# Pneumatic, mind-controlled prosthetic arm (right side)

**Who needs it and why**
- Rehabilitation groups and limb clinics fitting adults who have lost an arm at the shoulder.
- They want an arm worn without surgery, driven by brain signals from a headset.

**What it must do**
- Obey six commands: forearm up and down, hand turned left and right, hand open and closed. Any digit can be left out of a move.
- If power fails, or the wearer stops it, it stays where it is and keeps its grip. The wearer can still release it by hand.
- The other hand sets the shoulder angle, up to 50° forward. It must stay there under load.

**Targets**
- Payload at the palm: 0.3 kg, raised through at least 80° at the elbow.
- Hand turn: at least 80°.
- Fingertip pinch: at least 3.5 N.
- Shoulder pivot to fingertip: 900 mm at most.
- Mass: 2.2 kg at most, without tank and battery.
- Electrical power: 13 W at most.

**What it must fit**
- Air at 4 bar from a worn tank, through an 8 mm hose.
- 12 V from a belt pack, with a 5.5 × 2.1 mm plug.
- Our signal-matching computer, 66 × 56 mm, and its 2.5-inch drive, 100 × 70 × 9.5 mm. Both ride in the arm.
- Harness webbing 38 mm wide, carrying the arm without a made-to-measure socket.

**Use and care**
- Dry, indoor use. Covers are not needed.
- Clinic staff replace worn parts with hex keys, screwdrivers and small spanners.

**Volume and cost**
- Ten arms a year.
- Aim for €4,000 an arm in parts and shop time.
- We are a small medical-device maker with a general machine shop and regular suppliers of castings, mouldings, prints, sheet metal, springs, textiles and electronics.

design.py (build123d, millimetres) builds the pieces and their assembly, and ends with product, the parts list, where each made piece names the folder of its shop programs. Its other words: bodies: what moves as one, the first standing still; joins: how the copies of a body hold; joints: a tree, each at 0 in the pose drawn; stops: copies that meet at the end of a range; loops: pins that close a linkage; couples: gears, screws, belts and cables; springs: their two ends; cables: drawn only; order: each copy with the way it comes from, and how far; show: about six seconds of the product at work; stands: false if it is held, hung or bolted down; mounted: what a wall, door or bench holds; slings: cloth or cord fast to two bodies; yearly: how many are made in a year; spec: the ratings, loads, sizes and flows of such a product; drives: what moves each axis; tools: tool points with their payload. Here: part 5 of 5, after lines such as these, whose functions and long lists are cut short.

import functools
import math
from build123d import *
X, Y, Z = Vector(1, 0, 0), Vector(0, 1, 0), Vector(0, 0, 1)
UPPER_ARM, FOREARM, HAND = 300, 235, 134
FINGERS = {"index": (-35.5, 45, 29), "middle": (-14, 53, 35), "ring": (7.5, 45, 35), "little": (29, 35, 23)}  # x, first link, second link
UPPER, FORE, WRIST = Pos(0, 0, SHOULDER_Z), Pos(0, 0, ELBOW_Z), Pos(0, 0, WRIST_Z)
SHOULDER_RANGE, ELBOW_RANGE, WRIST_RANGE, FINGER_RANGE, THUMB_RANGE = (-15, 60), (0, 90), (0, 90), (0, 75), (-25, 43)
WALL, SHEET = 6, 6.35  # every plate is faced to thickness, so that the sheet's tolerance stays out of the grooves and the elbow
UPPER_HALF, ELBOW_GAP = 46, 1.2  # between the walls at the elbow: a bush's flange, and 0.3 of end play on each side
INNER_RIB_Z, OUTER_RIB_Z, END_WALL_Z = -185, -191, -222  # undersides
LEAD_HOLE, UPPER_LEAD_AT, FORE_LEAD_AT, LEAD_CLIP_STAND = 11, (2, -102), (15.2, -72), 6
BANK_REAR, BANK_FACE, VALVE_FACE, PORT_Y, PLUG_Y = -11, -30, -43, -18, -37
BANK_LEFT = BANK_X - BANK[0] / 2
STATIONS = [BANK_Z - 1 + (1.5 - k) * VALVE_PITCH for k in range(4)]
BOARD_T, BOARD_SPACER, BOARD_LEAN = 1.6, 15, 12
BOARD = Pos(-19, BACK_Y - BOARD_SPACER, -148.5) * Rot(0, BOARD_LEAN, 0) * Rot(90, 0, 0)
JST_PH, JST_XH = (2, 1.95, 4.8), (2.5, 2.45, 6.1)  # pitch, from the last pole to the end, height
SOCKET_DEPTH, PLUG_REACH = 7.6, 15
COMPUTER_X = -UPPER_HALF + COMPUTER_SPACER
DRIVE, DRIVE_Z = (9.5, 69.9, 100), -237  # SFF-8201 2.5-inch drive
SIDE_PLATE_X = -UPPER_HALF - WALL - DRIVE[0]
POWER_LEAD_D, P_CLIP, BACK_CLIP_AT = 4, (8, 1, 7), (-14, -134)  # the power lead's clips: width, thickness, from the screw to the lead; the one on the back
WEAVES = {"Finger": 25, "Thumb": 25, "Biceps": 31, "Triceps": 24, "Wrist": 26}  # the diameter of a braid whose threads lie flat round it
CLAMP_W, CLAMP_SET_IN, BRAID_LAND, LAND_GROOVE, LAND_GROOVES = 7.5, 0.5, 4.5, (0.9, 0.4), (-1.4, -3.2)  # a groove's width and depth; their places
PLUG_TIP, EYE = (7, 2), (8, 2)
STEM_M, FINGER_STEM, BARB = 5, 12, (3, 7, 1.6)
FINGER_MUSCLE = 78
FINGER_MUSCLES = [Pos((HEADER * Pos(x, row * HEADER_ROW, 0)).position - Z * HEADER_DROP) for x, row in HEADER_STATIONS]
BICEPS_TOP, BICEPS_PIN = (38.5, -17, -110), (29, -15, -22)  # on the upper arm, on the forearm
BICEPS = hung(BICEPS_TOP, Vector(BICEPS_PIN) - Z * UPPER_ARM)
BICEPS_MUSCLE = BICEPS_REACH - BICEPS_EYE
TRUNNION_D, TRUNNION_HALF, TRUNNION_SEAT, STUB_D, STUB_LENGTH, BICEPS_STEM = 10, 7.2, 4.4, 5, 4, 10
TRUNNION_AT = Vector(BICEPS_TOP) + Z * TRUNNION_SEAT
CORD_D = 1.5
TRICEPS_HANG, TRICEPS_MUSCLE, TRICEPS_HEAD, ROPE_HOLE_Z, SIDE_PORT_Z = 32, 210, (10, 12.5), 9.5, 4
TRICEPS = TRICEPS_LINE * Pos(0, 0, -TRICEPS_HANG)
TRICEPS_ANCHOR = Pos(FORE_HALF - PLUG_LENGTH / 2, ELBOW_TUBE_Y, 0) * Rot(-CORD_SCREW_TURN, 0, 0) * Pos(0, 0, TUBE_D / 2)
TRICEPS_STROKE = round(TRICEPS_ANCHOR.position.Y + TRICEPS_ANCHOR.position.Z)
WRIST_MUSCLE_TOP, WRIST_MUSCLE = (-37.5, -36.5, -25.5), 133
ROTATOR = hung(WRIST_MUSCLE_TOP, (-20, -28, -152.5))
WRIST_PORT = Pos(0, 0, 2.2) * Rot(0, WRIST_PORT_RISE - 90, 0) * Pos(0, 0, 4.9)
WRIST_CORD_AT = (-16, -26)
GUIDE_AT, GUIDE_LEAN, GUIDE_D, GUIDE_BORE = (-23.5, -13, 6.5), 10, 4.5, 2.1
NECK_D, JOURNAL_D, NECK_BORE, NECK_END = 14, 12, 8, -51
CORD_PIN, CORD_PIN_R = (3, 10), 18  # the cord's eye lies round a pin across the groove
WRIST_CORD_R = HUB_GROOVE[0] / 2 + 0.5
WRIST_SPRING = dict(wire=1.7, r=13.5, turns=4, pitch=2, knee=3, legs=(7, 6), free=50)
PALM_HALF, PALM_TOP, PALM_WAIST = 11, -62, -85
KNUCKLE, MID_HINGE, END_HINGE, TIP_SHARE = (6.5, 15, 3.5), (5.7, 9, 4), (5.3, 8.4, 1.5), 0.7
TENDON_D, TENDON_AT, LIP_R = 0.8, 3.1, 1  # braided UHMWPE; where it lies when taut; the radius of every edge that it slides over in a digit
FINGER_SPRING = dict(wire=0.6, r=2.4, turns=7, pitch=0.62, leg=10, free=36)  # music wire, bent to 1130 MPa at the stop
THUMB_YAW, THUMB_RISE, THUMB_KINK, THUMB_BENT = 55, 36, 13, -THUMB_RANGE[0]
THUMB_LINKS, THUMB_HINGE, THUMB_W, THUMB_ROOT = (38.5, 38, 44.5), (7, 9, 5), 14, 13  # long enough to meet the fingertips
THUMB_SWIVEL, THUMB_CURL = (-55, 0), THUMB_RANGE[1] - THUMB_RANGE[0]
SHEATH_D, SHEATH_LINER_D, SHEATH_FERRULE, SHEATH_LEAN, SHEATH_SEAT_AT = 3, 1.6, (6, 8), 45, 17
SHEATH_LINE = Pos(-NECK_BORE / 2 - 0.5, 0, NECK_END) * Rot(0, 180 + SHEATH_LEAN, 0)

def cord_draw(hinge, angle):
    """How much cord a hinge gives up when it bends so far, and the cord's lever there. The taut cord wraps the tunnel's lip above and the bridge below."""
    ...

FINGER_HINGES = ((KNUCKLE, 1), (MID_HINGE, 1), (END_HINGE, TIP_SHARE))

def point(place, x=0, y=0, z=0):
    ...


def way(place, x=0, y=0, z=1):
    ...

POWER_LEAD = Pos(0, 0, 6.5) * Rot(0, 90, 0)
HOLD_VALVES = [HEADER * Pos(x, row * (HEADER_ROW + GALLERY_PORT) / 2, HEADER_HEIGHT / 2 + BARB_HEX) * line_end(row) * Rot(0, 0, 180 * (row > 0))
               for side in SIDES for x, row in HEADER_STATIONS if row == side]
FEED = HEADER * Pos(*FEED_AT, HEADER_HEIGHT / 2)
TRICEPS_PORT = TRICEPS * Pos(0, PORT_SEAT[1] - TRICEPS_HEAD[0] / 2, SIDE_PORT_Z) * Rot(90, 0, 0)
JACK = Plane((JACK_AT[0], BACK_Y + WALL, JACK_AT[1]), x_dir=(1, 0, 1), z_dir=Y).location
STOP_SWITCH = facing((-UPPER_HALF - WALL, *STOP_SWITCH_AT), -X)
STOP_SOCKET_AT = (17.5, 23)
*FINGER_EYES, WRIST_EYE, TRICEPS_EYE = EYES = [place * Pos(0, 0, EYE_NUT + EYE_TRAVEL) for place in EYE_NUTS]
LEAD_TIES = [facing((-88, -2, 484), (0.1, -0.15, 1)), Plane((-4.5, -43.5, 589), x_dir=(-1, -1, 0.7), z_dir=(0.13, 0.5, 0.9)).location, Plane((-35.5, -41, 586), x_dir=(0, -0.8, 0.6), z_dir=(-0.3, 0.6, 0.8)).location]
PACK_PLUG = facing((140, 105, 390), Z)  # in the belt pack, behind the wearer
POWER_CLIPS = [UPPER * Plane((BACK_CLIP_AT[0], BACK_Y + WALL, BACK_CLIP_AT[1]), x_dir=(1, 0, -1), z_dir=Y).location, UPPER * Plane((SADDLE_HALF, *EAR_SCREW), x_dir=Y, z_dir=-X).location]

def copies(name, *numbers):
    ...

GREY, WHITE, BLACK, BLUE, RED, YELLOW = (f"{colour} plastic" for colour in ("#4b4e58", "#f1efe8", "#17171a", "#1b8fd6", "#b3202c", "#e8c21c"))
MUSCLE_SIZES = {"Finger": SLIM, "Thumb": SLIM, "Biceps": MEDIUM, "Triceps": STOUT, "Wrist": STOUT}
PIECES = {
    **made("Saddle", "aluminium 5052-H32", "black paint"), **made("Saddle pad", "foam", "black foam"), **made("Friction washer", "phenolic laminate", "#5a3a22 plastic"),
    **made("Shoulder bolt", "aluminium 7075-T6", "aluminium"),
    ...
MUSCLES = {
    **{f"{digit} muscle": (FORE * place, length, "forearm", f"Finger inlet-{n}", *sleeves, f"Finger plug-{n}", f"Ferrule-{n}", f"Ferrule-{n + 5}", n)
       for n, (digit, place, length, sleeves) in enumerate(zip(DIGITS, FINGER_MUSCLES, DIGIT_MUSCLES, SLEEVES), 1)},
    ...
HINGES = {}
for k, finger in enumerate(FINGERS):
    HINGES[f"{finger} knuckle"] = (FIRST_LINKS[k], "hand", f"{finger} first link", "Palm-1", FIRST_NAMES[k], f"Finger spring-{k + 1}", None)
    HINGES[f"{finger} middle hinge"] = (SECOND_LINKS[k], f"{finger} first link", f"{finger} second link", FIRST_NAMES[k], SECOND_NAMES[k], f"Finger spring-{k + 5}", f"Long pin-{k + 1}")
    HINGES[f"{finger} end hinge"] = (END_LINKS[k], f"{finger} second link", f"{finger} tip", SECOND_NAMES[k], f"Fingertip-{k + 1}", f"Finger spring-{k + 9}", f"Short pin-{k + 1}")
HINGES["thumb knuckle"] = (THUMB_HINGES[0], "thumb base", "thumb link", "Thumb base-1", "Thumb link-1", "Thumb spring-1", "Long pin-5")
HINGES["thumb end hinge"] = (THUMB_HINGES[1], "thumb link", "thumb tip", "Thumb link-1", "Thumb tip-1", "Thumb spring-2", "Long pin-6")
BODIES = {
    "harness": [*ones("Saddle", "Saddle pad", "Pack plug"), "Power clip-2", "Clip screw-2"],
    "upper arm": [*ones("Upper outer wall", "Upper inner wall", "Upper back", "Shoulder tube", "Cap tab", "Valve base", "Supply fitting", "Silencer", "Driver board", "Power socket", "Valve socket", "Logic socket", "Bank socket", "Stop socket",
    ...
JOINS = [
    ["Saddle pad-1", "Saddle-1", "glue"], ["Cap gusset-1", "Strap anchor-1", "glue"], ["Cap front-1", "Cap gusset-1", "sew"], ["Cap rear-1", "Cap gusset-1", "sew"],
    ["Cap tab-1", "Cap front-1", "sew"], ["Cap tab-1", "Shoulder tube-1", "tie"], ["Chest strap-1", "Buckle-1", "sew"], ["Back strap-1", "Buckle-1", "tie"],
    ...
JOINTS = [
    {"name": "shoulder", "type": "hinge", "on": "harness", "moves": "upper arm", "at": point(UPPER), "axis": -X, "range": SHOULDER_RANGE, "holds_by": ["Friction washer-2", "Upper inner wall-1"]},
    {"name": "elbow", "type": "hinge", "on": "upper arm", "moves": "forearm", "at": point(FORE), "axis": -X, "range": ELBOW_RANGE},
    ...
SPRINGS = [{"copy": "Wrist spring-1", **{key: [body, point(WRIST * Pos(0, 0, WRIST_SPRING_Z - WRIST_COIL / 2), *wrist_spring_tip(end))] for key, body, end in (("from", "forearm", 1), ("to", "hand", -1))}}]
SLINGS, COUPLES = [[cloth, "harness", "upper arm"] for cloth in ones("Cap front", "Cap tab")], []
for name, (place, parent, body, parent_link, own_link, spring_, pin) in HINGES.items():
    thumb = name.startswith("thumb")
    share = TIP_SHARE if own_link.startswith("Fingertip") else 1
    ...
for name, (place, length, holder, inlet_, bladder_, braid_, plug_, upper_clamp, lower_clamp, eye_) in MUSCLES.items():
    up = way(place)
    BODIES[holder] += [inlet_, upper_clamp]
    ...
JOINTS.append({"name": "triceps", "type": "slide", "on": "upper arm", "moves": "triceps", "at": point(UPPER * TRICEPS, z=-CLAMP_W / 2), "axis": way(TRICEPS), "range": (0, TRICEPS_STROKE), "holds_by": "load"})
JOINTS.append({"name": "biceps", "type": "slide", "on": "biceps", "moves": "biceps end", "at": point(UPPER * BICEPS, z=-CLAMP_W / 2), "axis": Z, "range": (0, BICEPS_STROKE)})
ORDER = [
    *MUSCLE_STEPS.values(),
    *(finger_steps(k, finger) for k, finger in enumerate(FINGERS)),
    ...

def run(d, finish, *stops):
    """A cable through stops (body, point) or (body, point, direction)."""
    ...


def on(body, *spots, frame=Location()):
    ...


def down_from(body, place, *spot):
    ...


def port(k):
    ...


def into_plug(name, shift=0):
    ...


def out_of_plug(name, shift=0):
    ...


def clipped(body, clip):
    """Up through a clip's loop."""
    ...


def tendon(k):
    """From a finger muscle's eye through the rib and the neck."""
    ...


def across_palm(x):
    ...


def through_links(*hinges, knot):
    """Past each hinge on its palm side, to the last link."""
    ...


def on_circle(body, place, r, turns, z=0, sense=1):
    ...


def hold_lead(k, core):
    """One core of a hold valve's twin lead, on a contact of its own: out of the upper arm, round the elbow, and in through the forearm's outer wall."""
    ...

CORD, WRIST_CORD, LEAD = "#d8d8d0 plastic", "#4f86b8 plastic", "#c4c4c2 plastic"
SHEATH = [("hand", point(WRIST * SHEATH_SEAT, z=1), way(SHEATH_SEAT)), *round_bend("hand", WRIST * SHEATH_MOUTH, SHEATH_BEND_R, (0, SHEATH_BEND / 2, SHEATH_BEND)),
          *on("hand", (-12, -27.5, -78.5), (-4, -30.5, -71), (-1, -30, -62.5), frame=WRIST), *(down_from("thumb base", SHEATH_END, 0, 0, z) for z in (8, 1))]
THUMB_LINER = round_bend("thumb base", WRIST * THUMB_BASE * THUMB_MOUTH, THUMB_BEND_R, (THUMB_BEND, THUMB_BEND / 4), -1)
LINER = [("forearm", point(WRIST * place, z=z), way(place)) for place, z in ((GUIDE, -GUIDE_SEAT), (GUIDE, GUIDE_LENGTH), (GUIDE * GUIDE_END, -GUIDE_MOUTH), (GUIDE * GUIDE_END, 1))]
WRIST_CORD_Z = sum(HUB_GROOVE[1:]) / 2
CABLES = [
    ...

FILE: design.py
    run(4, BLUE, port(1), *on("upper arm", (-78, -20, 726), (-95, -33, 717)), *on("harness", (-105, -54, 729), (-101, -61, 752), (-85, -62, 777), (-59, -62, 799), (-22, -59, 810), (7, -50, 799)), *on("upper arm", (19, -36, 776)),
        down_from("upper arm", UPPER * TRICEPS_PORT, 0, 0, 8)),
    run(4, BLUE, port(2), *on("upper arm", (-79, -12, 704), (-87, 8, 697), (-77, 31, 705), (-50, 39, 724), (-16, 44, 750), (2, 28, 759), (5, 6, 761), (12, -10, 765), (26, -24, 755), (39, -26, 725)), down_from("biceps", UPPER * BICEPS, 0, 0, BICEPS_STEM + BARB[1])),
    run(4, BLUE, port(3), *on("upper arm", (-80, -24, 688), (-100.5, -37, 665), (-107, -44, 634), (-95, -48, 596), (-76, -50, 542)), down_from("forearm", FORE * ROTATOR * WRIST_PORT, 0, 0, 8)),
    run(4, BLUE, port(4), *on("upper arm", (-80, -25, 677), (-97.5, -39.5, 663), (-103, -46, 632), (-91, -48, 598), (-60, -58, 556)), *on("forearm", (19.5, -25, 465)), down_from("forearm", FORE * FEED, 0, 0, 12.5)),
    *(run(2.8, LEAD, ("upper arm", point(UPPER, BANK_LEFT - 34, PLUG_Y + 0.5, z), -X), *on("upper arm", *loop), ("upper arm", point(UPPER, -UPPER_HALF - WALL / 2, UPPER_LEAD_AT[0] + dy, UPPER_LEAD_AT[1] + dz), X),
          *on("upper arm", (-38 - dz, 2 + dy, 698), (-40 - dz, 3 + dy, 724)), ("upper arm", (-28 + 3 * k, 4 + dy, 736 + k), X), into_plug("Bank", 3 * JST_PH[0] * (1.5 - k)))
      for k, (z, loop, dy, dz) in enumerate(zip(STATIONS, (((-94, -33, 729), (-110, -22, 706), (-100, -2, 688)), ((-94, -31, 714), (-98, -15, 697), (-82, 2, 688)), ((-96, -31, 701), (-101, -13, 690), (-84, 1, 683)), ((-105, -33, 685), (-122, -16, 681), (-104, 3, 682))), (-1.6, 1.6, -1.6, 1.6), (1.6, 1.6, -1.6, -1.6)))),
    *(hold_lead(k, core) for k in range(len(HOLD_VALVES)) for core in (-1, 1)),
    # The power lead is 850 long. It is clipped to the upper arm and to the saddle, hangs between them in a loop that takes the shoulder's swing, and runs down behind the wearer to the belt.
    run(POWER_LEAD_D, "#77777a plastic", ("upper arm", point(UPPER * JACK * POWER_LEAD, z=18), way(JACK * POWER_LEAD)), *on("upper arm", (-25, 35, 618)), *clipped("upper arm", POWER_CLIPS[0]),
        *on("upper arm", (22, 44, 657), (50, 56, 646)), *on("harness", (78, 74, 622), (102, 84, 648), (80, 72, 720)), *clipped("harness", POWER_CLIPS[1]),
        *on("harness", (62, 68, 812), (84, 90, 780), (120, 104, 620)), down_from("harness", PACK_PLUG, 0, 0, 20)),
    run(3, RED, down_from("upper arm", UPPER * JACK, 0, 0, -13), *on("upper arm", (-41, 5, 578), (-43, 4, 604)), into_plug("Power")),

    *(run(1.8, colour, ("upper arm", point(UPPER * BOARD, STOP_SOCKET_AT[0] + s, STOP_SOCKET_AT[1], BOARD_T + SOCKET_DEPTH + PLUG_REACH), -Y), *on("upper arm", (-4 + s, -25, 650 - s), (-20 + s, -27, 630 - s), (-38 + s, -27, 612 - s), (-37 + s, -27, 575), (-37 + s, -3, 561), (-35 + s, 6, 544), (-24 + s, 12, 538), (-22 + s, 10 - s, 531)),
          ("upper arm", point(UPPER * STOP_SWITCH, 2.2 * s, 0, -19), -X)) for s, colour in ((-1, "#e8b93c plastic"), (1, "#e2622b plastic"))),
    *(run(2.2, colour, out_of_plug("Logic", 2.4 * k), *on("upper arm", (-8 + 2.2 * k, -8, 609), (-4 + 2.2 * k, -33, 599), point(LEAD_TIES[1]) + X * 2.2 * k, (-8 + 1.8 * k, -48, 578 - k), (-19, -49, 572 - 2.3 * k),
                                                              (-31 - 1.8 * k, -46, 578 - k), point(LEAD_TIES[2]) - X * 2.2 * k, (-36.5 - 2.2 * k, -30, 593)),
          ("upper arm", point(UPPER, COMPUTER_X - 4.5 - 2.2 * k, -8, -192), Y)) for k, colour in ((-1, "#e08a3c plastic"), (0, "#8c2028 plastic"), (1, BLACK))),
    run(4, "#9c1c2c plastic", ("upper arm", point(UPPER, SIDE_PLATE_X + 4.5, -8, DRIVE_Z - 12), -Z), *on("upper arm", (-59, -5, 519), (-67, -4, 521), (-66, -15, 532), (-56, -31, 535), (-42, -41, 537), (-24, -36, 535), (-5, -20, 537), (-4, -2, 546)),
        ("upper arm", point(UPPER, COMPUTER_X + 12, 2, -237), -X)),
    *(run(TENDON_D, CORD, *tendon(k + 1), *across_palm(x),
          *through_links((f"{finger} knuckle", KNUCKLE), (f"{finger} middle hinge", MID_HINGE), (f"{finger} end hinge", END_HINGE), knot=-16)) for k, (finger, (x, _, _)) in enumerate(FINGERS.items())),
    run(SHEATH_D, YELLOW, *SHEATH),
    run(SHEATH_LINER_D, WHITE, SHEATH[-1], *THUMB_LINER),
    run(TENDON_D, CORD, *tendon(0), down_from("forearm", WRIST, TENDON_D - NECK_BORE / 2, 0, NECK_END + 3), ("hand", point(WRIST * SHEATH_LINE, z=1), way(SHEATH_LINE)), *SHEATH, *THUMB_LINER,
        *through_links(("thumb knuckle", THUMB_HINGE), ("thumb end hinge", THUMB_HINGE), knot=-17)),
    *(run(2, "#d4d6d8 plastic", *on(parent, (0, 10, 10), frame=place * Rot(THUMB_BENT, 0, 0)), *on(parent, (0, 11, 0), frame=place * Rot(THUMB_BENT / 2, 0, 0)), *on(body, (0, 9.6, -10), frame=place))
      for place, parent, body, *_ in (HINGES["thumb knuckle"], HINGES["thumb end hinge"])),
    run(GUIDE_BORE - 0.1, WHITE, *LINER),
    run(1, WRIST_CORD, ("wrist muscle", point(WRIST_EYE, z=EYE[0] - 1), way(WRIST_EYE)), down_from("forearm", FORE, *WRIST_CORD_AT, OUTER_RIB_Z), *on("forearm", (-18.5, -20, END_WALL_Z + 20), frame=FORE), *LINER,
        *on_circle("forearm", WRIST, WRIST_CORD_R + 0.4, [140], WRIST_CORD_Z, -1), *on_circle("hand", WRIST, WRIST_CORD_R + 0.4, [44], WRIST_CORD_Z, -1), *on("hand", (CORD_PIN_R + 1.5, 1.5, WRIST_CORD_Z), frame=WRIST)),
    # The wrist cord's spare end lies looped outside the forearm, and ends in a black sleeve.
    run(1, WRIST_CORD, ("forearm", point(WRIST, GUIDE_AT[0] - 10, GUIDE_AT[1] - 2, GUIDE_AT[2]), (-0.4, -1, 0.3)),
        *on("forearm", (-42, -23, 20), (-49, -22, 29), (-60, -20, 16), (-58, -20, 0), (-40, -22, -7), (-52, -23, 6), (-51, -22, 24), (-59, -21, 8), (-48, -22, -4), (-34, -22, -9), (-38, -22, -19), (-56, -22, -15), (-81, -22, -19), frame=WRIST)),
    run(2.4, BLACK, *on("forearm", (-81, -22, -19), (-85, -22, -23), (-86, -22, -32), frame=WRIST)),
    run(CORD_D, CORD, ("triceps", point(TRICEPS_EYE, z=EYE[0] - 1), way(TRICEPS_EYE)), ("forearm", point(FORE, 27, 1, 22), X - Z), ("forearm", point(FORE * TRICEPS_ANCHOR, -2, 0, CORD_D / 2), Y)),
]

KNUCKLES = [f"{finger} knuckle" for finger in FINGERS]
OPEN = {**dict.fromkeys(KNUCKLES, FINGER_RANGE[0]), "thumb knuckle": THUMB_RANGE[0]}
PINCH = {"index knuckle": 68, "thumb knuckle": 39}
FIST = dict.fromkeys(KNUCKLES, FINGER_RANGE[1])
AIR_BAR, LATEX_MODULUS = 4, 0.4  # the latter in shear, MPa
BRAID_SHARE, CORD_SHARE, LINER_SHARE = 0.9, 0.75, 0.7  # what is left after the braid's friction, after a finger cord's bends, and after the wrist cord's
THUMB_SHARE = 0.55  # the thumb's cord turns 170 degrees bare, at a friction of 0.1, and 360 in its liner, at 0.05


def pull(name, muscle, stroke):
    """A muscle's force in N when it has shortened by the stroke: the air's, less what stretches the bladder. Its tapered ends do no work."""
    (bore, outer, braid_d), weave = MUSCLE_SIZES[name], WEAVES[name]
    d = (outer + braid_d) / 2
    slant, along = math.sqrt(1 - (d / weave) ** 2), 1 - stroke / (muscle - 2 * CLAMP_W - (0.75 * weave - d))
    hoop, steep = weave / d * math.sqrt(1 - (slant * along) ** 2), (slant * weave / d) ** 2
    air = AIR_BAR / 10 * math.pi / 4 * weave ** 2 * (3 * (slant * along) ** 2 - 1)
    rubber = LATEX_MODULUS * math.pi / 4 * (outer ** 2 - bore ** 2) * ((steep - 1) * along + (1 / along - steep * along / hoop ** 2) / (along * hoop) ** 2)
    return BRAID_SHARE * (air - rubber)


def spring_torque(spring, angle):
    """N m of a return spring that is wound so far beyond its seat."""
    return 206 * spring["wire"] ** 4 / (128 * spring["r"] * spring["turns"]) * math.radians(spring["free"] + angle)


def elbow_torque(angle):
    top, pin = TRUNNION_AT + Z * UPPER_ARM, Vector(BICEPS_PIN).rotate(Axis.X, -angle)
    stroke, lever = (top - Vector(BICEPS_PIN)).length - (top - pin).length, abs(pin.cross((top - pin).normalized()).X)
    return pull("Biceps", BICEPS_MUSCLE, stroke) * lever / 1000


def wrist_torque(angle):
    return LINER_SHARE * pull("Wrist", WRIST_MUSCLE, WRIST_CORD_R * math.radians(angle)) * WRIST_CORD_R / 1000 - spring_torque(WRIST_SPRING, angle)


def digit_torque(name, share, hinges, angle):
    """At the weaker of the two hinges that carry the digit's length. The fingertip's hinge has half the load, and more than half the lever."""
    stroke = sum(cord_draw(hinge, part * angle)[0] for hinge, part in hinges)
    lever = min(cord_draw(hinge, angle)[1] for hinge, _ in hinges[:2])
    return share * pull(name, FINGER_MUSCLE, stroke) * lever / 1000 - spring_torque(FINGER_SPRING, angle)


def drive(joint, muscle, torque, travel, speed):
    """An air muscle, named by its fixed end and its bladder, and rated at its weakest angle in N m. The valves are pulsed to set its speed."""
    torques = [torque(angle) for angle in range(travel + 1)]
    return {"joint": joint, "by": list(MUSCLES[muscle][3:5]), "rated": round(min(torques), 2), "peak": round(max(torques), 2), "speed": speed}


product = {
    "name": "Pneumatic mind-controlled prosthesis",
    "yearly": 10,
    "pieces": PIECES,
    "bodies": BODIES,
    "joins": JOINS,
    "joints": JOINTS,
    "loops": [{"between": ["biceps end", "forearm"], "at": point(FORE, *BICEPS_PIN), "axis": X}],
    "couples": COUPLES,
    "springs": SPRINGS,
    "slings": SLINGS,
    "stops": [*({"joint": "elbow", "at": at, "between": ["Stop sleeve-2", buffer]} for at, buffer in zip(ELBOW_RANGE, copies("Stop buffer", 3, 4))),
              *({"joint": "wrist", "at": at, "between": ["Hub-1", "Wrist stop pin-1"]} for at in WRIST_RANGE),
              *({"joint": joint["name"], "at": joint["range"][1], "between": list(HINGES[joint["name"]][3:5])} for joint in JOINTS if joint["name"] in HINGES)],
    "drives": [drive("elbow", "biceps end", elbow_torque, ELBOW_RANGE[1], 60),
               drive("wrist", "wrist muscle", wrist_torque, WRIST_RANGE[1], 60),
               drive("thumb knuckle", "thumb muscle", functools.partial(digit_torque, "Thumb", THUMB_SHARE, 2 * [(THUMB_HINGE, 1)]), THUMB_CURL, 70),
               *(drive(f"{finger} knuckle", f"{finger} muscle", functools.partial(digit_torque, "Finger", CORD_SHARE, FINGER_HINGES), FINGER_RANGE[1], 70) for finger in FINGERS)],
    "tools": [{"on": "Palm-1", "at": point(WRIST, 0, -PALM_HALF, -100), "payload_kg": 0.3}],
    "cables": CABLES,
    "order": ORDER,
    "show": [{"move": {**OPEN, "elbow": 45, "thumb swivel": -50}, "seconds": 1.2}, {"move": PINCH, "seconds": 1}, {"move": OPEN, "seconds": 0.8},
             {"move": {**FIST, "elbow": ELBOW_RANGE[1], "shoulder": 20}, "seconds": 1.1}, {"move": {"wrist": WRIST_RANGE[1]}, "seconds": 1.5}, {"move": {**OPEN, "wrist": 0}, "seconds": 1.5},
             {"move": {"elbow": 0, "triceps": TRICEPS_STROKE, "shoulder": 0, "thumb swivel": 0, "thumb knuckle": 0}, "seconds": 1.5}, {"move": {"triceps": 0}, "seconds": 0.4}],
    "stands": False,
    # The wearer holds the saddle by pad and straps, which pass only 2 to 4 N m of twist. To set the shoulder, or to hold the loaded arm out,
    # the saddle must sit on a socket that is fitted to the wearer and is no part of the arm
    "mounted": ["Saddle-1"],
    "spec": {"grams": 1750, "volts": 12, "watts": 13,
             "flows": [{"of": "air", "bar": AIR_BAR, "in": point(UPPER * BICEPS, z=BICEPS_STEM + BARB[1] / 2), "out": point(UPPER * BICEPS, z=-BICEPS_MUSCLE / 2), "bore": 1.5},
                       {"of": "air", "bar": AIR_BAR, "in": point(UPPER * TRICEPS_PORT, z=5), "out": point(UPPER * TRICEPS, z=-TRICEPS_MUSCLE / 2), "bore": 1},
                       {"of": "air", "bar": AIR_BAR, "in": point(FORE * ROTATOR * WRIST_PORT, z=-4), "out": point(FORE * ROTATOR, z=-WRIST_MUSCLE / 2), "bore": 1},
                       *({"of": "air", "bar": AIR_BAR, "in": point(FORE * FEED, z=1), "out": point(FORE * place, z=-FINGER_MUSCLE / 2), "bore": 1} for place in FINGER_MUSCLES)]},
}
